Hello,

We supply freestyle drone pilots and want a frame kit of our own: the bare frame of a 5-inch FPV quadcopter, with whatever holds the battery on. The pilot adds everything else. We expect to sell about 1,000 a year.

These parts must fit:
- Four motors, 28 mm across, each with four M3 screws on a 16 mm circle and a 6 mm hole for the shaft end. Each weighs 40 g with its 127 mm propeller, pulls up to 15 N and turns at up to 30,000 rpm.
- Flight boards on a 30.5 mm square (M3) or a 20 mm square (M2), in a stack up to 18 mm high.
- A video unit on a 25.5 mm or 20 mm square, M2.
- A forward-looking camera, 19 mm wide, held by M2 screws in its sides. The pilot sets its tilt by hand.
- A six-cell battery of 0.23 kg, changed between flights without tools. Its seat must bear 60 N.

The frame should weigh no more than 120 g, not counting the battery fixing. Without propellers it must lie flat in a case of 200 x 220 mm.

It will be flown outdoors, landed in wet grass and crashed often. When something breaks, the pilot should be able to repair the frame at the field with one hex key. The electronics should stay in place and the undamaged corners should stay tight. In a head-on knock at a corner, the frame should touch before the motor does.

Our workshop and regular suppliers cover moulding, printing, turning, milling, routing, sheet-metal work, die cutting, casting, sewing and the usual finishes. Standard hardware comes from stock.

Please send us a design with your reasons, and tell us plainly where it falls short.

Regards

**Design reasoning**

**What the frame has to carry**

Each motor pulls 15 N at the end of an arm, and the battery seat takes 60 N. Rotor speed reaches 30,000 rpm, or 500 Hz, so the arms pass through a range of vibration on the way up. Crashes decide the layout, because one broken corner must come off alone.

**Design decisions**

1. **A wide X keeps the propellers off the body.** The arms lie 49° off the centre line, with the motors 108 mm out (216 mm wheelbase).
   - The motors stand at x ±70.9 and y ±81.5 mm. The 127 mm discs pass with 14.7 mm between them fore and aft, and 36 mm across.
   - Each disc comes within 18.0 mm of the centre line. The top plate is 15.5 mm wide on each side there, so about 2.5 mm remains.
   - At 45° and the same wheelbase the disc would reach 12.9 mm and cut the plate. Restoring the gap at 45° needs motors 115 mm out, and the longer arm bends about 40% more.

2. **Four separate arms, each freed by one screw.** A one-piece X has fewer joints, but one broken corner scraps it and the electronics must come off. Arms with two closed holes would need a board screw taken out.
   - Here an M3 screw holds each arm 39.5 mm from the centre. The root is a fork, open inward, that straddles the board screw 18 mm further in.
   - The pilot removes one screw, slackens the board screw half a turn and pulls the arm out.
   - The fork stops the arm swinging. The mitred prongs also meet the neighbouring roots, with a 0.2 mm gap.
   - The board screws lie at 45° and the arms at 49°, so the fork sits 1.5 mm off the arm's centre line. Two arms go in upside down, and one shape serves all four corners.

3. **T700 carbon-epoxy for the sheet pieces, with 5 mm arms.** The sheet is bought in, as the workshop's nearest grade is phenolic. Phenolic does not conduct, so a chafed motor wire cannot short through it, and it does not screen the aerials. Carbon-epoxy does both, but is about seven times as stiff (55 GPa against 8) and three times as strong.
   - Stress at the arm's screw hole: 15 N x 68.5 mm over a net 10.7 x 5 mm section gives 23 MPa. I reckon with 400 MPa for drilled carbon-epoxy, at which the arm breaks under some 260 N. Phenolic, at about 130 MPa, would break under some 85 N, which leaves little for a crash.
   - Rise at the motor: 15 x 61.5³ / (3 x 55,000 x 98) = 0.2 mm. A 4 mm arm would rise 0.4 mm, and a 5 mm arm in phenolic 1.5 mm.
   - The battery seat's 60 N puts about 40 MPa in the top plate. That is high for phenolic under lasting load, but a tenth of what carbon-epoxy bears.

4. **A short clamp over a full-length floor.** The floor is 2.5 mm thick and runs from nose to tail. The clamp is 2 mm thick and covers only the arm roots; a full-length one would add about 9 g.
   - Thrust pushes the arm up against the clamp's lobe and down on the floor at the root: 15 x 103 / 41.5 = 37 N and 22 N.
   - Nine press nuts in the clamp take the arm, board and centre screws from below, so no spanner is needed.
   - The centre screw clamps through a 5 mm spacer between the arm roots. It stays tight while an arm is out.

5. **Height for the boards.** Eight 32 mm standoffs leave 25 mm between clamp and top plate. The nut flanges take 1.2 mm and the battery straps, which pass under the top plate, take 2.4 mm. That leaves 21.4 mm, or 20.1 mm at the straps' sewn ends. The M3x30 board screws stand 19.3 mm above the flanges and end 2.1 mm below the straps. With 30 mm standoffs they would end only 0.1 mm below and might rub, and a strap worn through can drop the battery in flight.

6. **The camera plates are clamped without screws of their own.** Two upright plates stand 19 mm apart, with tabs in slots of the floor and top plate. Their shoulders are 32.1 mm apart against 32 mm standoffs, both held to ±0.03 mm. The standoff screws therefore always nip them, by 0.04 to 0.16 mm. Brackets would need more screws beside the camera.

7. **The battery sits on top under two straps.** Inside the frame it would compete with the boards for height. Two 16 x 260 mm hook-and-loop straps open by hand. A 2.5 mm rubber pad holds the battery 0.85 mm above the screw heads.

**Making 1,000 sets a year**

- **Arms, floor, clamp, top and camera plates:** routed from sheet, which needs no dies and lets an outline change between lots. Arms and top plates are cut with their length along the sheet's fibres, and clamp plates at 45° so that their lobes follow them too, as the 55 GPa and 400 MPa do not hold across the diagonal. Outlines are chamfered 0.5 mm on both faces, so each sheet is turned over once. Most window corners have radii of 1.1 mm or more, for a 2 mm cutter. Tab slots, cable-tie slots and camera plates need a 1 mm cutter. Carbon-epoxy dust conducts and harms the lungs, so it is drawn off at the cutter.
- **Standoffs:** turned from 7075-T6 aluminium, tapped at both ends and black anodised.
- **Battery pad:** die cut from rubber sheet with an adhesive back.
- **Bought:** ISO 7380 M3 screws (sixteen of 8 mm, five of 12 mm, four of 30 mm), nine press nuts, the centre spacer, and two straps sewn to their buckles. All the screws take a 2 mm hex key.

**Wires**

The motor wires run along the arms. The battery lead passes a window in the top plate, through the 5 mm that the front strap leaves open, and slots at the tail take cable ties. As the sheet conducts, the kit's leaflet tells the pilot to sleeve the motor wires and the battery lead, and to keep the aerials clear of the plates.

**Assembly**

1. Press the nine nuts into the clamp plate.
2. Put the centre screw up through the floor, drop the spacer over it and start the clamp on it.
3. Run in the four board screws. Leave all five screws half a turn slack.
4. Slide each arm in to the end of its fork and fit its screw. Tighten all nine to 0.7 N m with medium thread lock.
5. Screw the standoffs to the floor, then stand the camera plates in their slots.
6. Fit the top plate and its eight screws, which clamp the camera plates.
7. Stick on the pad and thread the straps.

**Check against the brief**

| Target | Verdict |
|---|---|
| Motor, board and video patterns | Met: 16 mm circle with 6 mm hole; 30.5 and 20 mm squares; 25.5 and 20 mm squares |
| 127 mm propellers | Met: 14.7 mm between discs, about 2.5 mm to the top plate. The straps must be drawn tight, as a loose loop can reach the discs |
| 15 N per motor | Met for steady strength: 23 MPa in the arm, about 46 MPa in the clamp lobe, against 400 MPa |
| Up to 30,000 rpm | To be tested: see below |
| 18 mm board stack | Met if the 18 mm includes the nuts on top and the spacers under the lowest board: the screws give 19.3 mm. Otherwise screws and standoffs must be longer |
| 19 mm camera | To be tested: the plates stand exactly 19 mm apart, and only the play of their tabs gives room for a camera at full width. If one binds, the tab slots must move apart. The tilt range needs a camera too |
| 60 N on the battery seat | Met for strength: about 40 MPa in the top plate, against 400 MPa |
| Battery change without tools | Met: both straps open by hand |
| 120 g without battery fixing | To be weighed: the pieces add up to about 116 g, of which the carbon-epoxy is 51 cm³ x 1.6 g/cm³ = 82 g. Sheet 5% over its thickness would add 4 g, and the 3 mm clamp called for below about 4 g more, so this is too close to the limit to call. Any excess must come out of the plates |
| 200 x 220 mm case | Met: about 170 x 195 mm |
| Field repair with one hex key | Met for a broken arm if the motor's own screws take the same key: the motor is unscrewed from the arm and hangs by its wires meanwhile. The boards stay on their screws, and the other arms' screws stay tight. Missed for the floor and clamp plates: changing either means taking the electronics out. The boards are bolted through both, so would you accept these two as bench repairs? Missed for the camera plates too: the camera's M2 screws need a smaller key, so may the pilot carry two? To be tested for the standoffs, which are round and may turn with a locked screw; if so, they must be keyed to the plates |
| Frame touches before the motor | Met along the arm: its tip reaches about 21 mm past the motor axis, the motor 14 mm. To be tested for flying straight ahead into a wall, where the tip leads the motor by only about 0.3 mm and must be lengthened if the motor hits first |
| Wet grass and crashes | To be tested, both: an arm bears some 260 N before it breaks, where phenolic would bear some 85 N, but the clamp lobe only some 130 N, see below |

**Weak spots**

- **The arms ring within the rotors' range.** With 40 g at its end an arm rings near 210 Hz, which a rotor excites at about 12,600 rpm. In phenolic it would be 80 Hz and 4,800 rpm. The 260 N breaking load is for a steady push, not a blow. The frame must not be released for flight until its arms have been run through the whole speed range and crashed. If the shaking does harm, the arms must be stiffened.
- **The clamp breaks before the arm.** A push from below brings its lobe to 400 MPa at about 130 N, and it is a bench repair. Before release it must grow to 3 mm (21 MPa at 15 N), with weight and screws worked out anew. That isn't in the model yet.
- **Carbon-epoxy conducts.** A wire that chafes through its sleeve can short on it. In wet grass it also speeds the corrosion of the aluminium and the blackened steel that touch it. The steel must become stainless and the plain spacer anodised; the model has neither so far.
- **The standoff ends** are small. At 0.7 N m they press on the laminate with roughly 130 MPa, so the joints may settle. If they do, the ends must be broader.
- **The centre screw** stands 1.3 mm above the nut flanges, so the lowest board must be held clear of it.
- **The frame stands on its lower screw heads,** so their sockets collect grit and wear. Worn screws must be replaced.

design.py (build123d, millimetres) builds the pieces and their assembly, and ends with product, the parts list, where each made piece names the folder of its shop programs. Its other words: bodies: what moves as one, the first standing still; joins: how the copies of a body hold; joints: a tree, each at 0 in the pose drawn; after: joints that move first; lifted: off the floor for this move; order: each copy with the way it comes from, and how far; show: about six seconds of the product at work; comes_out: pulls right out; in_place: wound, tied or threaded where it sits; carries: the load of its use; yearly: how many are made in a year; spec: the ratings, loads, sizes and flows of such a product; tools: tool points with their payload; tolerances: datums, sizes and fits that matter, by piece.

FILE: design.py
"""Frame kit of a 5-inch FPV quadcopter: x points to the tail, y to the aircraft's right."""

import math

from build123d import *


# ---------------------------------------------------------------- standard faces
WHEELBASE = 216
ARM_ANGLE = 49  # off the centre line: a wide X
MOTOR_CIRCLE, MOTOR_BORE = 16, 6  # 22xx and 23xx motors: four M3 on a 16 mm circle
STACK, SMALL_STACK = 30.5, 20  # flight stacks: 30.5 mm square M3, 20 mm square M2
VIDEO_X, VIDEO_HOLES, VIDEO_SLOTS = 46.5, 25.5, 20  # video units: 25.5 and 20 mm squares, M2
CAMERA_WIDTH = 19  # micro camera
M3, M3_PITCH, M3_TAP_DRILL = 3, 0.5, 2.5
M3_CLOSE, M3_CLEAR, M2_CLEAR = 3.1, 3.2, 2.1

# ---------------------------------------------------------------- bought hardware
HEAD_D, HEAD_H, HEAD_RIM, HEAD_TOP, KEY, KEY_DEPTH = 5.7, 1.65, 0.25, 2.6, 2, 1.1  # ISO 7380 M3
SHORT_SCREW, CLAMP_SCREW, STACK_SCREW = 8, 12, 30
NUT_FLANGE_D, NUT_FLANGE_H = 5.6, 1.2
NUT_HOLE, NUT_KNURL_H = 4.2, 1.8
NUT_KNURL_D = 4.28
SPACER_D, SPACER_EDGE = 6, 0.2  # as long as the arms are thick: it takes the centre screw's load between the four roots

# ---------------------------------------------------------------- thicknesses and levels
LAMINATE = "T700 carbon-epoxy sheet"
FLOOR_T, CLAMP_T, TOP_T, CAMERA_T = 2.5, 2, 2, 2
PAD_T = 2.5  # it holds the battery 0.85 clear of the screw heads
ARM_T = 5
EDGE = 0.5  # chamfer round the plates
LEAD_IN = 0.3  # chamfer where a screw, nut or tab enters
STANDOFF_L, STANDOFF_D, STANDOFF_WAIST, STANDOFF_END = 32, 5.2, 4.2, 2  # long enough to keep the straps 2.1 above the stack screws
STANDOFF_THREAD, STANDOFF_DRILLED, STANDOFF_MOUTH, STANDOFF_EDGE = 7, 8.5, 3.4, 0.2

FLOOR_Z = HEAD_H  # the frame stands on its screw heads
ARM_Z = FLOOR_Z + FLOOR_T
CLAMP_Z = ARM_Z + ARM_T
NUT_Z = CLAMP_Z + CLAMP_T
TOP_Z = ARM_Z + STANDOFF_L
PAD_Z = TOP_Z + TOP_T


def polar(length, angle, origin=(0, 0)):
    return origin[0] + length * math.cos(math.radians(angle)), origin[1] + length * math.sin(math.radians(angle))


def on_arm(along, across, *radius):
    """A place on the rear right arm, in the frame's x and y."""
    return (*polar(across, ARM_ANGLE + 90, polar(along, ARM_ANGLE)), *radius)


def mirror_x(corners):
    return [(-x, y, *rest) for x, y, *rest in reversed(corners)]


def mirror_y(corners):
    return [(x, -y, *rest) for x, y, *rest in reversed(corners)]


def both_sides(half):
    """The right half of an outline, and its mirror image on the left."""
    return half + mirror_y([corner for corner in half if corner[1]])


def four_corners(x, y):
    return [(-x, -y), (-x, y), (x, y), (x, -y)]


# Outlines are lists of corners: x, y and the radius that rounds the corner.
# ---------------------------------------------------------------- hole patterns
MOTOR_R = WHEELBASE / 2
ARM_SCREW_R = 39.5
ARM_ANGLES = {"front left": 180 + ARM_ANGLE, "front right": 180 - ARM_ANGLE, "rear right": ARM_ANGLE, "rear left": -ARM_ANGLE}
ARM_SCREWS = [polar(ARM_SCREW_R, angle) for angle in ARM_ANGLES.values()]
STACK_SCREWS = four_corners(STACK / 2, STACK / 2)
NUTS = [*ARM_SCREWS, *STACK_SCREWS, (0, 0)]
STANDOFF_PAIRS = [(-67, 12), (-37, 12), (26, 14.5), (67, 8)]
STANDOFFS = [(x, side * y) for x, y in STANDOFF_PAIRS for side in (-1, 1)]

# ---------------------------------------------------------------- arm, along its own x from the frame's centre
ROOT_HALF, SHANK_HALF, BULGE_HALF = 6, 4.7, 6.9
ARM_SIDE = [(32.5, ROOT_HALF, 5), (35.5, BULGE_HALF, 5), (42.5, BULGE_HALF, 12), (50, 5.6, 40), (74, SHANK_HALF, 300), (96.5, SHANK_HALF, 6),
            (102, 9.6, 4), (MOTOR_R, 7.3, 8), (114, 9.6, 4), (119.5, 4.6, 6), (125.5, 3.6, 5)]
ARM_TIP = (130, 0, 2)
GUARD_WINDOW = both_sides([(117.4, 0, 1.2), (119, 2.4, 1.1), (125, 1.2, 1.1)])
# The root is a fork that stops on the stack screw, with the arm's hole under its nut; the prongs are mitred against the neighbouring roots
FORK_X, FORK_Y = polar(STACK / math.sqrt(2), 45 - ARM_ANGLE)
FORK_HALF, ROOT_GAP = M3_CLEAR / 2, 0.1
FORK_END = FORK_X + FORK_HALF


def mitre(y, angle, radius):
    """Where the line y meets the parting between two roots, which runs from the centre at that angle."""
    return y / math.tan(math.radians(angle)) + ROOT_GAP / abs(math.sin(math.radians(angle))), y, radius


ARM_ROOT = [mitre(-ROOT_HALF, -ARM_ANGLE, 1), mitre(FORK_Y - FORK_HALF, -ARM_ANGLE, 0.7),
            (FORK_END, FORK_Y - FORK_HALF, M3 / 2), (FORK_END, FORK_Y + FORK_HALF, M3 / 2),
            mitre(FORK_Y + FORK_HALF, 90 - ARM_ANGLE, 1.6), mitre(ROOT_HALF, 90 - ARM_ANGLE, 1)]
ARM_OUTLINE = [*ARM_ROOT, *ARM_SIDE, ARM_TIP, *mirror_y(ARM_SIDE)]

# ---------------------------------------------------------------- clamp plate
LOBE_END, LOBE_CORNER, LOBE_TIP_HALF, LOBE_HALF = 46.5, 43, 4, 6.3
CLAMP_QUARTER = [on_arm(26.3, -LOBE_HALF, 14), on_arm(LOBE_CORNER, -LOBE_HALF, 3), on_arm(LOBE_END, -LOBE_TIP_HALF, 2.5),
                 on_arm(LOBE_END, LOBE_TIP_HALF, 2.5), on_arm(LOBE_CORNER, LOBE_HALF, 3), on_arm(23.2, LOBE_HALF, 16)]
CLAMP_OUTLINE = both_sides(CLAMP_QUARTER + mirror_x(CLAMP_QUARTER))
CLAMP_END_WINDOW = both_sides([(7, 2.3, 1.2), (13.3, 7.2, 1.2), (15.5, 6, 1.2), (16.2, 0, 12)])
CLAMP_SIDE_WINDOW = [(0, 6, 1.2), (4.7, 9.2, 1.2), (3.5, 14.6, 1.2), (-3.5, 14.6, 1.2), (-4.7, 9.2, 1.2)]
CLAMP_WINDOWS = [CLAMP_END_WINDOW, mirror_x(CLAMP_END_WINDOW), CLAMP_SIDE_WINDOW, mirror_y(CLAMP_SIDE_WINDOW)]
LOBE_SLOT_R, LOBE_SLOT_L, LOBE_SLOT_W = 30.7, 7, 2.5

# ---------------------------------------------------------------- camera plate, in its own plane: x as the frame's, y up from the floor plate
CAMERA_X, CAMERA_Y = -54, (CAMERA_WIDTH + CAMERA_T) / 2
CAMERA_WAIST, CAMERA_FOOT, CAMERA_FLARE = 19, 4, 6.5  # length at mid-height; how far from a shoulder the waist ends and begins
FINE_R = 0.5
# A tab at each corner stands in its slot with room for the sheet's own thickness, which is not machined; its chamfers lead it in
TAB_PITCH, TAB_SLOT_L = 15, 5.2
TAB_PLAY, TAB_SHORT, TAB_R, RELIEF = 0.2, 0.1, 0.6, 1.1  # play in length and thickness, how far it ends inside its plate, its corners, the relief at its root
TAB_L = TAB_SLOT_L - TAB_PLAY
# The shoulders stand higher than the standoffs, so the standoff screws spring floor and top plate on to them and clamp the camera plate
NIP, NIP_BAND = 0.1, 0.03  # by how much; plus or minus on either height
CAMERA_H = STANDOFF_L + NIP
TAB_SLOTS = [(CAMERA_X + x, y) for x, y in four_corners(TAB_PITCH / 2, CAMERA_Y)]
CAMERA_HOLES = [(-5, 14), (3.5, 18)]
CAMERA_SLOT = ((3.8, 12.2), (7.1, 13.4), 2.2)  # ends and width
ZIGZAG = [(-6, 8), (-4.5, 5.2), (-2.5, 8.2), (-0.6, 5.2), (1, 8), (2.8, 5.2), (5, 7.7), (7, 5.2)]
ZIGZAG_W = 1.1  # the upper zigzag mirrors the lower; each is one unbroken slot

# ---------------------------------------------------------------- floor plate
FLOOR_LOBE = [on_arm(LOBE_CORNER, -BULGE_HALF, 3), on_arm(LOBE_END, -LOBE_TIP_HALF, 2.5), on_arm(LOBE_END, LOBE_TIP_HALF, 2.5),
              on_arm(LOBE_CORNER, BULGE_HALF, 3), on_arm(35.5, BULGE_HALF, 5), on_arm(32.5, LOBE_HALF, 5), on_arm(20.5, LOBE_HALF, 14)]
FLOOR_TAIL = [(66, 0, 4), (70.5, 6, 2.5), (70.8, 11.5, 3), (67.5, 15.5, 3), (58, 15.5, 10), (50, 13.4, 15), (36, 17, 14)]
FLOOR_NOSE = [(-36.5, 17.3, 15), (-52, 14.3, 30), (-62, 14.8, 10), (-66, 15.6, 4), (-70.4, 15, 3), (-70.4, 7.5, 4), (-72, 3.5, 4)]
FLOOR_OUTLINE = both_sides(FLOOR_TAIL + FLOOR_LOBE + mirror_x(FLOOR_LOBE) + FLOOR_NOSE)
TAIL_SIDE_WINDOW = [(39, 6.4, 1.2), (46.5, 2.3, 1.5), (54, 6.4, 1.2), (50.5, 9.4, 1.5), (42.5, 9.4, 1.5)]
TAIL_WINDOWS = [TAIL_SIDE_WINDOW, mirror_y(TAIL_SIDE_WINDOW),
                both_sides([(50.5, 0, 1.1), (56, 3.7, 3), (64, 5.2, 1.1), (61.3, 0, 2)]), both_sides([(42.5, 0, 1.1), (33, 5, 1.1), (30.2, 0, 3)])]
FLOOR_END_WINDOW = both_sides([(17, 5, 1.5), (24.5, 9.5, 1.5), (26.3, 0, 15)])
FLOOR_HIDDEN_WINDOWS = [CLAMP_SIDE_WINDOW, mirror_y(CLAMP_SIDE_WINDOW)]
VIDEO_SLOT_L = 4.5
FLOOR_TIE_SLOT = (65.3, 13, 4.4, 1.2)  # x, y, length, width
NOSE_HOLE = (-32, 4.5, 4)  # x, y, diameter

# ---------------------------------------------------------------- top plate
TOP_OUTLINE = both_sides([(66.3, 0, 4), (70.4, 5.5, 2.8), (70.4, 11.5, 3.3), (61, 11.3, 20), (33, 14.2, 8), (27.5, 18.5, 4), (21, 16.5, 8),
                          (-36, 16.5, 30), (-48, 15, 30), (-62, 15, 10), (-65.5, 15.5, 4), (-70.4, 15.5, 3.3), (-70.4, 9, 2.8), (-64.8, 5, 5)])
CHEVRONS = [both_sides([(-60.4, 0, 1.1), (-57, 7, 1.1), (-52, 7, 1.1), (-55.3, 0, 1)]),
            both_sides([(-49.5, 0, 1.1), (-46.5, 5.8, 1.1), (-41.5, 5.8, 1.1), (-44.3, 0, 1)])]
LEAD_WINDOW = both_sides([(-36, 5.5, 1.5), (-33, 8.3, 1.5), (-27.8, 8.3, 1.5), (-24.7, 0, 3)])
DART = both_sides([(9, 0, 1.1), (19.3, 9.6, 1.1), (23, 9.6, 1.1), (19.8, 0, 3)])
SIDE_WINDOW = [(-14, 11.5, 1.1), (-6.3, 4, 1.1), (6.3, 4, 1.1), (14, 11.5, 1.1)]
DIAMOND = both_sides([(25, 0, 3), (27.3, 8.3, 1.1), (36.5, 0, 1.1)])
SHARED_WINDOWS = [DART, DIAMOND, SIDE_WINDOW, mirror_y(SIDE_WINDOW)]  # through pad and top plate alike
TAIL_CHEVRONS, TAIL_CHEVRON_W = [((42.5, 6), (48.3, 0)), ((52.5, 5.6), (57.8, 0))], 2.2  # an end and the tip of each
TOP_TIE_SLOT = (58, 8.5, 5, 1.5)  # x, y, length, width

# ---------------------------------------------------------------- battery pad
PAD_OUTLINE = both_sides([(63.3, 0, 2), (56, 8.5, 3), (36, 10.2, 10), (31, 11.8, 2), (28, 11.2, 2), (23.5, 11.2, 2), (20, 15.7, 1.5),
                          (-18.5, 15.7, 1), (-21, 11.3, 1), (-9.5, 0, 1.1)])
PAD_WINDOWS = [[(x, y, FINE_R) for x, y, _ in window] for window in SHARED_WINDOWS]  # sharper than the router leaves them in the plate

# ---------------------------------------------------------------- straps, bought ready sewn; in the plane of y and z
# One webbing runs from the buckle's eye to the tip. One face carries loop tape and then, in line, hook tape, so that the tail,
# turned back through the buckle, lays its hooks on the loops. The other face carries a grip lining as far as the loop tape goes.
STRAP_L, STRAP_W, STRAP_TIP_R = 260, 16, 7
TAPE_T, WEBBING_T, LINING_T = 1.1, 0.6, 0.7
STRAP_T = TAPE_T + WEBBING_T + LINING_T
TAPE = (-STRAP_T / 2, TAPE_T - STRAP_T / 2)  # the two faces of each ply, to the right of the strap's middle line
WEBBING = (TAPE[1], TAPE[1] + WEBBING_T)
LINING = (WEBBING[1], STRAP_T / 2)
STITCH_PITCH, STITCH_W, STITCH_DEPTH = 5.5, 0.6, 0.25  # three rows along the band, one round the tail
WIRE, BUCKLE_PITCH = 2, 7
FOLD_R, EYE_R = 4, 3  # of the middle line: where it turns back through the buckle, and where it is sewn round it
SEAM_FROM, SEAM_L, SEAM_SQUEEZE = 5.8, 6.5, 0.4  # the sewn end closes on the band this far from the eye, over this length, and flattens the pile
TACKS, TACK_L, TACK_D = (1.5, 4.5), 15, 1.2  # two bar tacks through both layers shut the buckle in, so far from the end
SPLICE = 4.5  # the hooks begin this far before the tail meets the band
STRAP_Z = TOP_Z - STRAP_T / 2
STRAP_XS = (-23, 15.3)
STRAP_UNDER = [(17, 3), (-16, 9.5)]  # y and radius of the two bends under the top plate
STRAP_OVER = [(-8.5, 47, 16.5), (-1.5, 29, 35), (17, 43, 14)]  # centre and radius of each bend over the battery
STRAP_FOLD, STRAP_TIP = (38.5, 44), 225  # the centre of the turn through the buckle, and the heading of the free end


def tangent(a, b):
    """Heading, start and end of the straight from one bend to the next. A bend is (y, z, radius); a negative radius turns clockwise."""
    heading = math.degrees(math.atan2(b[1] - a[1], b[0] - a[0]) - math.asin((b[2] - a[2]) / math.dist(a[:2], b[:2])))
    return heading, polar(a[2], heading - 90, a), polar(b[2], heading - 90, b)


def turn(before, after, radius):
    """Degrees from one heading to the next round a bend."""
    return (after - before) % 360 if radius > 0 else -((before - after) % 360)


def buckle_place():
    """The middle of the buckle's sewn bar, and the angle at which the other bar lies from it."""
    y, z, radius = STRAP_OVER[-1]
    heading, _, through = tangent((y, z, -radius), (*STRAP_FOLD, FOLD_R))
    return polar(BUCKLE_PITCH - (STRAP_T + WIRE) / 2, heading - 90, through), heading + 90


def strap_path():
    """The strap's middle line from its sewn end, as runs of (point, heading): two for a straight, three for a bend."""
    bar, angle = buckle_place()
    eye = (*polar((WIRE + STRAP_T) / 2 - EYE_R, angle, bar), EYE_R)
    loop = [(y, STRAP_Z + radius, -radius) for y, radius in STRAP_UNDER] + [(y, z, -radius) for y, z, radius in STRAP_OVER]
    back = [(y, z, radius + STRAP_T) for y, z, radius in reversed(STRAP_OVER)]
    band, leaves, _ = tangent(eye, loop[0])
    seam = (*polar(STRAP_T - SEAM_SQUEEZE + EYE_R, band + 90, polar(SEAM_FROM, band, leaves)), -EYE_R)
    bends = [seam, eye, *loop, (*STRAP_FOLD, FOLD_R), *back]
    sewn, free = polar(EYE_R, band - 90, seam), polar(back[-1][2], STRAP_TIP - 90, back[-1])
    straights = [(band + 180, polar(SEAM_L, band, sewn), sewn), *map(tangent, bends, bends[1:])]
    headings = [heading for heading, *_ in straights] + [STRAP_TIP]
    runs, left = [], STRAP_L
    for (heading, start, end), (y, z, radius), following in zip(straights, bends, headings[1:]):
        swept = turn(heading, following, radius)
        runs.append([(start, heading), (end, heading)])
        runs.append([(polar(radius, way - 90, (y, z)), way) for way in (heading, heading + swept / 2, heading + swept)])
        left -= math.dist(start, end) + radius * math.radians(swept)
    return [*runs, [(free, STRAP_TIP), (polar(left, STRAP_TIP, free), STRAP_TIP)]]


def strap_lengths():
    """The runs of the end that is sewn back, of the band with its loops, and of the tail with its hooks."""
    runs = strap_path()
    start, (meets, heading) = runs[-7]
    splice = polar(-SPLICE, heading, meets), heading
    return runs[:2], [*runs[2:-7], [start, splice]], [[splice, (meets, heading)], *runs[-6:]]


LAP, BAND, TAIL = strap_lengths()


# ---------------------------------------------------------------- sketch helpers
def rounded(corners):
    with BuildSketch(mode=Mode.PRIVATE) as shape:
        with BuildLine():
            FilletPolyline([corner[:2] for corner in corners], radius=[corner[2] for corner in corners], close=True)
        make_face()
    return shape.sketch


def stroke(points, width):
    """A slot along a line of points."""
    with BuildSketch(mode=Mode.PRIVATE) as shape:
        for a, b in zip(points, points[1:]):
            SlotCenterPoint(((a[0] + b[0]) / 2, (a[1] + b[1]) / 2), b, width)
    return shape.sketch


def tail_chevrons():
    return [stroke([(x, y), tip, (x, -y)], TAIL_CHEVRON_W) for (x, y), tip in TAIL_CHEVRONS]


def rim(part, *ends):
    """The outer edges of a plate's lower (0) or upper (-1) face."""
    return [edge for end in ends for edge in part.faces().sort_by(Axis.Z)[end].outer_wire().edges()]


def pair(x, y):
    return Locations((x, -y), (x, y))


def tab_slots():
    with BuildSketch(mode=Mode.PRIVATE) as shape:
        with Locations(*TAB_SLOTS):
            RectangleRounded(TAB_SLOT_L, CAMERA_T + TAB_PLAY, FINE_R)
    return shape.sketch


def mouths(part, places, *ends):
    """The edges of the holes or slots at these places, in a plate's lower (0) or upper (-1) face."""
    wires = [wire for end in ends for wire in part.faces().sort_by(Axis.Z)[end].inner_wires()]
    return [edge for wire in wires for edge in wire.edges() if any(math.dist(place, tuple(wire.bounding_box().center())[:2]) < 0.1 for place in places)]


def ply(runs, faces):
    """The side view of one ply of the strap along these runs."""
    with BuildSketch(mode=Mode.PRIVATE) as shape:
        with BuildLine():
            for run in runs:
                for face in faces:
                    (Line if len(run) == 2 else ThreePointArc)([polar(face, heading - 90, point) for point, heading in run])
            for point, heading in (runs[0][0], runs[-1][-1]):
                Line([polar(face, heading - 90, point) for face in faces])
        make_face()
    return shape.sketch


def on_ply(point, heading, face):
    """The plane of a ply's face: x along the strap, y across it."""
    return Plane((0, *polar(face, heading - 90, point)), x_dir=(0, *polar(1, heading)), z_dir=(0, *polar(1, heading - 90)))


def tip_edges(part):
    """The two corners of a ply at the strap's free end."""
    tip = on_ply(*TAIL[-1][-1], 0)
    return part.edges().filter_by(Axis(tip.origin, tip.z_dir)).sort_by_distance(tip.origin)[:2]


def stitch_rows(count):
    """The planes on which the rows of stitches begin, spread across the strap."""
    return [Plane.YZ.offset(STITCH_PITCH * (2 * k / (count - 1) - 1) - STITCH_W / 2) for k in range(count)]


# ---------------------------------------------------------------- made pieces
def make_arm():
    with BuildPart() as arm:
        with BuildSketch():
            add(rounded(ARM_OUTLINE))
            add(rounded(GUARD_WINDOW), mode=Mode.SUBTRACT)
        extrude(amount=ARM_T)
        chamfer(rim(arm, 0, -1), EDGE)
        with Locations((ARM_SCREW_R, 0)):
            Hole(M3_CLOSE / 2)
        with Locations((MOTOR_R, 0)):
            Hole(MOTOR_BORE / 2)
            with PolarLocations(MOTOR_CIRCLE / 2, 4, 45):
                Hole(M3_CLOSE / 2)
        chamfer(mouths(arm, [(ARM_SCREW_R, 0)], 0, -1), LEAD_IN)
    return arm.part


def make_floor_plate():
    windows = [*TAIL_WINDOWS, FLOOR_END_WINDOW, mirror_x(FLOOR_END_WINDOW), *FLOOR_HIDDEN_WINDOWS, *CHEVRONS]
    with BuildPart() as floor:
        with BuildSketch():
            add(rounded(FLOOR_OUTLINE))
            add([rounded(window) for window in windows], mode=Mode.SUBTRACT)
            with Locations((VIDEO_X, 0)), GridLocations(VIDEO_SLOTS, VIDEO_SLOTS, 2, 2):
                SlotOverall(VIDEO_SLOT_L, M2_CLEAR, mode=Mode.SUBTRACT)
            with pair(*FLOOR_TIE_SLOT[:2]):
                SlotOverall(*FLOOR_TIE_SLOT[2:], mode=Mode.SUBTRACT)
            add(tab_slots(), mode=Mode.SUBTRACT)
        extrude(amount=FLOOR_T)
        chamfer(rim(floor, 0, -1), EDGE)
        with Locations(*NUTS, *STANDOFFS):
            Hole(M3_CLEAR / 2)
        with GridLocations(SMALL_STACK, SMALL_STACK, 2, 2):
            Hole(M2_CLEAR / 2)
        with Locations((VIDEO_X, 0)), GridLocations(VIDEO_HOLES, VIDEO_HOLES, 2, 2):
            Hole(M2_CLEAR / 2)
        with pair(*NOSE_HOLE[:2]):
            Hole(NOSE_HOLE[2] / 2)
        chamfer(mouths(floor, [*NUTS, *STANDOFFS], 0) + mouths(floor, TAB_SLOTS, -1), LEAD_IN)
    return floor.part


def make_clamp_plate():
    with BuildPart() as clamp:
        with BuildSketch():
            add(rounded(CLAMP_OUTLINE))
            add([rounded(window) for window in CLAMP_WINDOWS], mode=Mode.SUBTRACT)
            for angle in ARM_ANGLES.values():
                with Locations(polar(LOBE_SLOT_R, angle)):
                    SlotOverall(LOBE_SLOT_L, LOBE_SLOT_W, rotation=angle, mode=Mode.SUBTRACT)
        extrude(amount=CLAMP_T)
        chamfer(rim(clamp, 0, -1), EDGE)
        with Locations(*NUTS):
            Hole(NUT_HOLE / 2)
        with GridLocations(SMALL_STACK, SMALL_STACK, 2, 2):
            Hole(M2_CLEAR / 2)
        chamfer(mouths(clamp, NUTS, -1), LEAD_IN)
    return clamp.part


def make_top_plate():
    with BuildPart() as top:
        with BuildSketch():
            add(rounded(TOP_OUTLINE))
            add([rounded(window) for window in (*CHEVRONS, LEAD_WINDOW, mirror_x(DART), *SHARED_WINDOWS)], mode=Mode.SUBTRACT)
            add(tail_chevrons(), mode=Mode.SUBTRACT)
            with pair(*TOP_TIE_SLOT[:2]):
                SlotOverall(*TOP_TIE_SLOT[2:], mode=Mode.SUBTRACT)
            add(tab_slots(), mode=Mode.SUBTRACT)
        extrude(amount=TOP_T)
        chamfer(rim(top, 0, -1), EDGE)
        with Locations(*STANDOFFS):
            Hole(M3_CLEAR / 2)
        chamfer(mouths(top, STANDOFFS, -1), LEAD_IN)
        chamfer(mouths(top, TAB_SLOTS, 0), EDGE)
    return top.part


def make_camera_plate():
    outer, inner, waist = (TAB_PITCH + TAB_L) / 2, (TAB_PITCH - TAB_L) / 2, CAMERA_WAIST / 2
    low, high = TAB_SHORT - FLOOR_T, STANDOFF_L + TOP_T - TAB_SHORT
    side = [(inner, 0, 0), (inner, low, TAB_R), (outer, low, TAB_R), (outer, CAMERA_FOOT, 3), (waist, CAMERA_FLARE, 3),
            (waist, CAMERA_H - CAMERA_FLARE, 3), (outer, CAMERA_H - CAMERA_FOOT, 3), (outer, high, TAB_R), (inner, high, TAB_R), (inner, CAMERA_H, 0)]
    with BuildPart() as plate:
        with BuildSketch():
            add(rounded(side + mirror_x(side)))
            with Locations((0, CAMERA_H / 2)), GridLocations(2 * inner - RELIEF, CAMERA_H, 2, 2):
                Circle(RELIEF / 2, mode=Mode.SUBTRACT)
            add(stroke(CAMERA_SLOT[:2], CAMERA_SLOT[2]), mode=Mode.SUBTRACT)
            add(stroke(ZIGZAG, ZIGZAG_W), mode=Mode.SUBTRACT)
            add(stroke([(x, CAMERA_H - y) for x, y in ZIGZAG], ZIGZAG_W), mode=Mode.SUBTRACT)
        extrude(amount=CAMERA_T)
        chamfer(rim(plate, 0, -1), EDGE)
        with Locations(*CAMERA_HOLES):
            Hole(M2_CLEAR / 2)
    return plate.part


def make_standoff():
    r, edge, top = STANDOFF_D / 2, STANDOFF_EDGE, STANDOFF_L
    point = M3_TAP_DRILL / 2 / math.tan(math.radians(59))
    bore = [(0, STANDOFF_DRILLED + point), (M3_TAP_DRILL / 2, STANDOFF_DRILLED), (M3_TAP_DRILL / 2, STANDOFF_THREAD), (M3 / 2, STANDOFF_THREAD),
            (M3 / 2, (STANDOFF_MOUTH - M3) / 2), (STANDOFF_MOUTH / 2, 0)]
    end = [*bore, (r - edge, 0), (r, edge), (r, STANDOFF_END)]
    with BuildPart() as standoff:
        with BuildSketch(Plane.XZ):
            with BuildLine():
                Polyline([(x, top - z) for x, z in reversed(end)] + end)
                ThreePointArc((r, STANDOFF_END), (STANDOFF_WAIST / 2, top / 2), (r, top - STANDOFF_END))
            make_face()
        revolve(axis=Axis.Z)
    return standoff.part


def make_battery_pad():
    with BuildPart() as pad:
        with BuildSketch():
            add(rounded(PAD_OUTLINE))
            add([rounded(window) for window in PAD_WINDOWS], mode=Mode.SUBTRACT)
            add(tail_chevrons(), mode=Mode.SUBTRACT)
        extrude(amount=PAD_T)
    return pad.part


# ---------------------------------------------------------------- bought pieces
def make_button_screw(length):
    tip = 0.35
    with BuildPart() as screw:
        with BuildSketch(Plane.XZ):
            with BuildLine():
                Polyline((HEAD_TOP / 2, HEAD_H), (0, HEAD_H), (0, -length), (M3 / 2 - tip, -length), (M3 / 2, tip - length), (M3 / 2, 0),
                         (HEAD_D / 2, 0), (HEAD_D / 2, HEAD_RIM))
                RadiusArc((HEAD_TOP / 2, HEAD_H), (HEAD_D / 2, HEAD_RIM), M3)
            make_face()
        revolve(axis=Axis.Z)
        with BuildSketch(Plane.XY.offset(HEAD_H)):
            RegularPolygon(KEY / 2, 6, major_radius=False)
        extrude(amount=-KEY_DEPTH, mode=Mode.SUBTRACT)
    return screw.part


def make_press_nut():
    with BuildPart() as nut:
        Cylinder(NUT_FLANGE_D / 2, NUT_FLANGE_H, align=(Align.CENTER, Align.CENTER, Align.MIN))
        Cylinder(NUT_KNURL_D / 2, NUT_KNURL_H, align=(Align.CENTER, Align.CENTER, Align.MAX))
        chamfer(rim(nut, 0, -1), LEAD_IN)
        Hole(M3 / 2)
    return nut.part


def make_centre_spacer():
    with BuildPart() as spacer:
        Cylinder(SPACER_D / 2, ARM_T, align=(Align.CENTER, Align.CENTER, Align.MIN))
        chamfer(rim(spacer, 0, -1), SPACER_EDGE)
        Hole(M3_CLEAR / 2)
    return spacer.part


def make_battery_strap():
    """The webbing, which carries the pull."""
    free, tip = (point for point, _ in TAIL[-1])
    reach = math.dist(free, tip) - STRAP_W / 2 + STITCH_PITCH
    with BuildPart() as webbing:
        with BuildSketch(Plane.YZ):
            add(ply(strap_path(), WEBBING))
        extrude(amount=STRAP_W / 2, both=True)
        fillet(tip_edges(webbing), STRAP_TIP_R)
        with BuildSketch(*stitch_rows(2)):
            add(ply(TAIL[:-1], (WEBBING[1] - STITCH_DEPTH, LINING[1])))
        extrude(amount=STITCH_W, mode=Mode.SUBTRACT)
        with BuildSketch(on_ply(*TAIL[-1][0], WEBBING[1])):
            with BuildLine():
                FilletPolyline((0, -STITCH_PITCH), (reach, -STITCH_PITCH), (reach, STITCH_PITCH), (0, STITCH_PITCH),
                               radius=STRAP_TIP_R - STRAP_W / 2 + STITCH_PITCH)
            trace(line_width=STITCH_W)
        extrude(amount=-STITCH_DEPTH, mode=Mode.SUBTRACT)
    return webbing.part


def make_loop_tape():
    """Its end goes round the buckle's bar and closes on the band."""
    with BuildPart() as tape:
        with BuildSketch(Plane.YZ):
            add(ply(LAP, TAPE))
            add(ply(BAND, TAPE))
        extrude(amount=STRAP_W / 2, both=True)
        with BuildSketch(*stitch_rows(3)):
            add(ply(BAND[3:], (TAPE[0] - STITCH_DEPTH, TAPE[0] + STITCH_DEPTH)))
        extrude(amount=STITCH_W, mode=Mode.SUBTRACT)
    return tape.part


def make_hook_tape():
    with BuildPart() as tape:
        with BuildSketch(Plane.YZ):
            add(ply(TAIL, TAPE))
        extrude(amount=STRAP_W / 2, both=True)
        fillet(tip_edges(tape), STRAP_TIP_R)
    return tape.part


def make_grip_lining():
    with BuildPart() as lining:
        with BuildSketch(Plane.YZ):
            add(ply(LAP + BAND, LINING))
        extrude(amount=STRAP_W / 2, both=True)
        with BuildSketch(*stitch_rows(3)):
            add(ply(BAND, (LINING[1] - STITCH_DEPTH, LINING[1])))
        extrude(amount=STITCH_W, mode=Mode.SUBTRACT)
        with Locations(on_ply(*LAP[0][0], LINING[1])), Locations(*[(x, 0) for x in TACKS]):
            Cylinder(TACK_D / 2, TACK_L, rotation=(90, 0, 0))
    return lining.part


def make_buckle():
    x = STRAP_W / 2
    with BuildPart() as buckle:
        with BuildLine():
            Line((-x, 0), (x, 0))
            TangentArc((x, 0), (x, BUCKLE_PITCH), tangent=(1, 0))
            Line((x, BUCKLE_PITCH), (-x, BUCKLE_PITCH))
            TangentArc((-x, BUCKLE_PITCH), (-x, 0), tangent=(-1, 0))
        with BuildSketch(Plane.YZ.offset(-x)):
            Circle(WIRE / 2)
        sweep()
    return buckle.part


# ---------------------------------------------------------------- places
def arm_place(angle):
    """The front right and rear left arms lie upside down, so that each fork finds its stack screw."""
    over = angle % 180 > 90
    return Pos(0, 0, CLAMP_Z if over else ARM_Z) * Rot(0, 0, angle) * Rot(180 * over, 0, 0)


def from_below(x, y):
    return Pos(x, y, FLOOR_Z) * Rot(180, 0, 0)


def on_strap(x):
    bar, angle = buckle_place()
    return Pos(x, *bar) * Rot(angle, 0, 0)


if __name__ == "__main__":
    arm, camera_plate, standoff, nut = make_arm(), make_camera_plate(), make_standoff(), make_press_nut()
    strap, loop_tape, hook_tape, lining, buckle = make_battery_strap(), make_loop_tape(), make_hook_tape(), make_grip_lining(), make_buckle()
    short_screw, clamp_screw, stack_screw = (make_button_screw(length) for length in (SHORT_SCREW, CLAMP_SCREW, STACK_SCREW))
    assembly = Compound(children=[
        Pos(0, 0, FLOOR_Z) * make_floor_plate(),  # Floor plate-1
        Pos(0, 0, ARM_Z) * make_centre_spacer(),  # Centre spacer-1
        *[arm_place(angle) * arm for angle in ARM_ANGLES.values()],  # Arm
        Pos(0, 0, CLAMP_Z) * make_clamp_plate(),  # Clamp plate-1
        *[Pos(x, y, NUT_Z) * nut for x, y in NUTS],  # Press nut
        *[from_below(x, y) * clamp_screw for x, y in (*ARM_SCREWS, (0, 0))],  # Clamp screw
        *[from_below(x, y) * stack_screw for x, y in STACK_SCREWS],  # Stack screw
        *[Pos(x, y, ARM_Z) * standoff for x, y in STANDOFFS],  # Standoff
        *[from_below(x, y) * short_screw for x, y in STANDOFFS],  # Standoff screw
        *[Pos(CAMERA_X, side * CAMERA_Y + CAMERA_T / 2, ARM_Z - NIP / 2) * Rot(90, 0, 0) * camera_plate for side in (-1, 1)],  # Camera plate
        Pos(0, 0, TOP_Z) * make_top_plate(),  # Top plate-1
        *[Pos(x, y, PAD_Z) * short_screw for x, y in STANDOFFS],  # Standoff screw
        Pos(0, 0, PAD_Z) * make_battery_pad(),  # Battery pad-1
        *[Pos(x, 0, 0) * strap for x in STRAP_XS],  # Battery strap
        *[Pos(x, 0, 0) * loop_tape for x in STRAP_XS],  # Loop tape
        *[Pos(x, 0, 0) * hook_tape for x in STRAP_XS],  # Hook tape
        *[Pos(x, 0, 0) * lining for x in STRAP_XS],  # Grip lining
        *[on_strap(x) * buckle for x in STRAP_XS],  # Buckle
    ])


def copies(piece, first, last):
    return [f"{piece}-{k}" for k in range(first, last + 1)]


CARBON = "#38393e plastic"
UP, DOWN = [0, 0, 1], [0, 0, -1]
ARMS = list(enumerate(ARM_ANGLES.items(), 1))
STRAPS = range(1, len(STRAP_XS) + 1)
LIPO_STRAP = f"hook-and-loop LiPo strap {STRAP_W} x {STRAP_L}, sewn, with grip lining and welded steel buckle"
PLIES = ("Battery strap", "Loop tape", "Hook tape", "Grip lining")
CLAMP_SCREW_OUT, STACK_SCREW_OUT = 360 * CLAMP_SCREW / M3_PITCH, 360 * STACK_SCREW / M3_PITCH
SLACKENED, ARM_FREE = 180, 45  # degrees that free an arm's fork; mm until its root has left the clamp
THRUST, BATTERY_KG = 15, 0.23  # newtons of one motor; a six-cell pack


def screw_joint(name, x, y, out):
    return {"name": name, "type": "screw", "on": "frame", "moves": name, "at": [x, y, FLOOR_Z], "axis": DOWN, "pitch": M3_PITCH,
            "range": [0, out], "comes_out": True, "lifted": True}


def unscrewed(*arms):
    return {f"{name} {screw}": turned for name in arms for screw, turned in (("screw", CLAMP_SCREW_OUT), ("stack screw", SLACKENED))}


# The kit has no motors, boards, cables or battery: the builder adds them at the standard faces.
# Its movement is the arm change: one screw comes out, the stack screw is slackened half a turn, and the arm's fork slides off it.
# Every screw goes in with medium thread lock, at 0.7 N m

product = {
    "name": "5-inch FPV quadcopter frame kit",
    "yearly": 1000,
    "pieces": {
        "Floor plate": {"folder": "floor_plate", "material": LAMINATE, "finish": CARBON},
        "Arm": {"folder": "arm", "material": LAMINATE, "finish": CARBON},
        "Clamp plate": {"folder": "clamp_plate", "material": LAMINATE, "finish": CARBON},
        "Top plate": {"folder": "top_plate", "material": LAMINATE, "finish": CARBON},
        "Camera plate": {"folder": "camera_plate", "material": LAMINATE, "finish": CARBON},
        "Standoff": {"folder": "standoff", "material": "aluminium 7075-T6", "finish": "black anodised"},
        "Battery pad": {"folder": "battery_pad", "material": "rubber", "finish": "black rubber"},
        **{name: {"bought": LIPO_STRAP, "material": "fabric", "finish": "black fabric"} for name in PLIES},
        "Buckle": {"bought": LIPO_STRAP, "material": "stainless steel 304", "finish": "stainless steel"},
        "Centre spacer": {"bought": f"aluminium round spacer M3 x {ARM_T}, plain, outside {SPACER_D}", "material": "aluminium", "finish": "plain aluminium"},
        "Press nut": {"bought": f"knurled press nut M3, {NUT_FLANGE_D} flange", "material": "steel", "finish": "blackened steel",
                      "threads": [{"male": False, "d": M3, "pitch": M3_PITCH, "from": [0, 0, NUT_FLANGE_H], "to": [0, 0, -NUT_KNURL_H]}]},
        "Clamp screw": {"bought": f"ISO7380 M3x{CLAMP_SCREW}", "finish": "stainless steel"},
        "Stack screw": {"bought": f"ISO7380 M3x{STACK_SCREW}"},
        "Standoff screw": {"bought": f"ISO7380 M3x{SHORT_SCREW}", "finish": "stainless steel"},
    },
    "bodies": {"frame": ["Floor plate-1"],
               **{f"{name} arm": [f"Arm-{k}"] for k, (name, _) in ARMS},
               **{f"{name} screw": [f"Clamp screw-{k}"] for k, (name, _) in ARMS},
               **{f"{name} stack screw": [f"Stack screw-{k}"] for k, (name, _) in ARMS}},
    "joins": [*[[nut, "Clamp plate-1", "press"] for nut in copies("Press nut", 1, len(NUTS))],
              ["Battery pad-1", "Top plate-1", "glue"],  # its own adhesive back
              *[[f"{name}-{k}", f"Battery strap-{k}", "sew"] for k in STRAPS for name in PLIES[1:]],
              *[[f"Grip lining-{k}", "Top plate-1", "tie"] for k in STRAPS]],  # wound round the plate, cinched through the buckle and held by its hooks
    "joints": [*[screw_joint(f"{name} screw", *place, CLAMP_SCREW_OUT) for name, place in zip(ARM_ANGLES, ARM_SCREWS)],
               *[screw_joint(f"{name} stack screw", *place, STACK_SCREW_OUT) for name, place in zip(ARM_ANGLES, STACK_SCREWS)],
               *[{"name": f"{name} arm", "type": "slide", "on": "frame", "moves": f"{name} arm", "at": [*polar(ARM_SCREW_R, angle), ARM_Z + ARM_T / 2],
                  "axis": [*polar(1, angle), 0], "range": [0, ARM_FREE], "after": unscrewed(name), "comes_out": True, "lifted": True}
                 for name, angle in ARM_ANGLES.items()]],
    # The centre screw pilots the spacer and the clamp, and the stack screws clock it. All five stay half a turn slack while each arm
    # slides in along its stack screw as far as the fork's end and takes its own screw; then all nine are tightened.
    "order": [{"put": ["Floor plate-1"]},
              {"put": ["Clamp screw-5"], "from": DOWN, "travel": 20},
              {"put": ["Centre spacer-1"], "from": UP, "travel": 15},
              {"group": "clamp", "steps": [{"put": ["Clamp plate-1"]}, {"put": copies("Press nut", 1, len(NUTS)), "from": UP, "travel": 10}]},
              {"put": ["@clamp"], "from": UP, "travel": 15},
              {"put": copies("Stack screw", 1, 4), "from": DOWN, "travel": 35},
              *[step for k, (_, angle) in ARMS for step in ({"put": [f"Arm-{k}"], "from": [*polar(1, angle), 0], "travel": ARM_FREE},
                                                            {"put": [f"Clamp screw-{k}"], "from": DOWN, "travel": 20})],
              # Each standoff is held over its screw while that is driven from below
              *[step for k in range(1, len(STANDOFFS) + 1) for step in ({"put": [f"Standoff screw-{k}"], "from": DOWN, "travel": 15},
                                                                        {"put": [f"Standoff-{k}"], "from": UP, "travel": 35})],
              {"put": copies("Camera plate", 1, 2), "from": UP, "travel": 35},
              {"put": ["Top plate-1"], "from": UP, "travel": 15},
              {"put": copies("Standoff screw", 9, 16), "from": UP, "travel": 15},
              {"put": ["Battery pad-1"], "from": UP, "travel": 15},
              # Each strap comes sewn to its buckle. Its tail goes under the top plate and back through the buckle, and the hooks close the loop
              *[{"put": [f"{name}-{k}" for name in (*PLIES, "Buckle")], "in_place": "threaded"} for k in STRAPS]],
    "show": [{"move": unscrewed(*ARM_ANGLES), "seconds": 1.5},
             {"move": {f"{name} arm": ARM_FREE for name in ARM_ANGLES}, "seconds": 1.5},
             {"move": {f"{name} arm": 0 for name in ARM_ANGLES}, "seconds": 1.5},
             {"move": dict.fromkeys(unscrewed(*ARM_ANGLES), 0), "seconds": 1.5}],
    # Shoulders and standoffs are held close, so that every camera plate is nipped
    "tolerances": {"Camera plate": {"datums": [[0, 0, CAMERA_T / 2]], "features": [{"at": [0, CAMERA_H, CAMERA_T / 2], "place": NIP_BAND}]},
                   "Standoff": {"datums": [[STANDOFF_WAIST / 2, 0, 0]], "features": [{"at": [STANDOFF_WAIST / 2, 0, STANDOFF_L], "place": NIP_BAND}]}},
    "carries": [{"on": ["Battery pad-1"], "newtons": 4 * THRUST}],
    "tools": [{"on": "Battery pad-1", "at": [0, 0, PAD_Z + PAD_T], "payload_kg": BATTERY_KG}],
    "spec": {"grams": 116,
             "mates": [*[[f"Arm-{k}", f"PCD {MOTOR_CIRCLE}"] for k, _ in ARMS], ["Clamp plate-1", f"holes {STACK}"],
                       ["Clamp plate-1", f"holes {SMALL_STACK}"], ["Floor plate-1", f"holes {VIDEO_HOLES}"]],
             "loads": [{"on": f"Arm-{k}", "newtons": THRUST, "way": UP, "at": [*polar(MOTOR_R, angle), CLAMP_Z]} for k, (_, angle) in ARMS]},
}
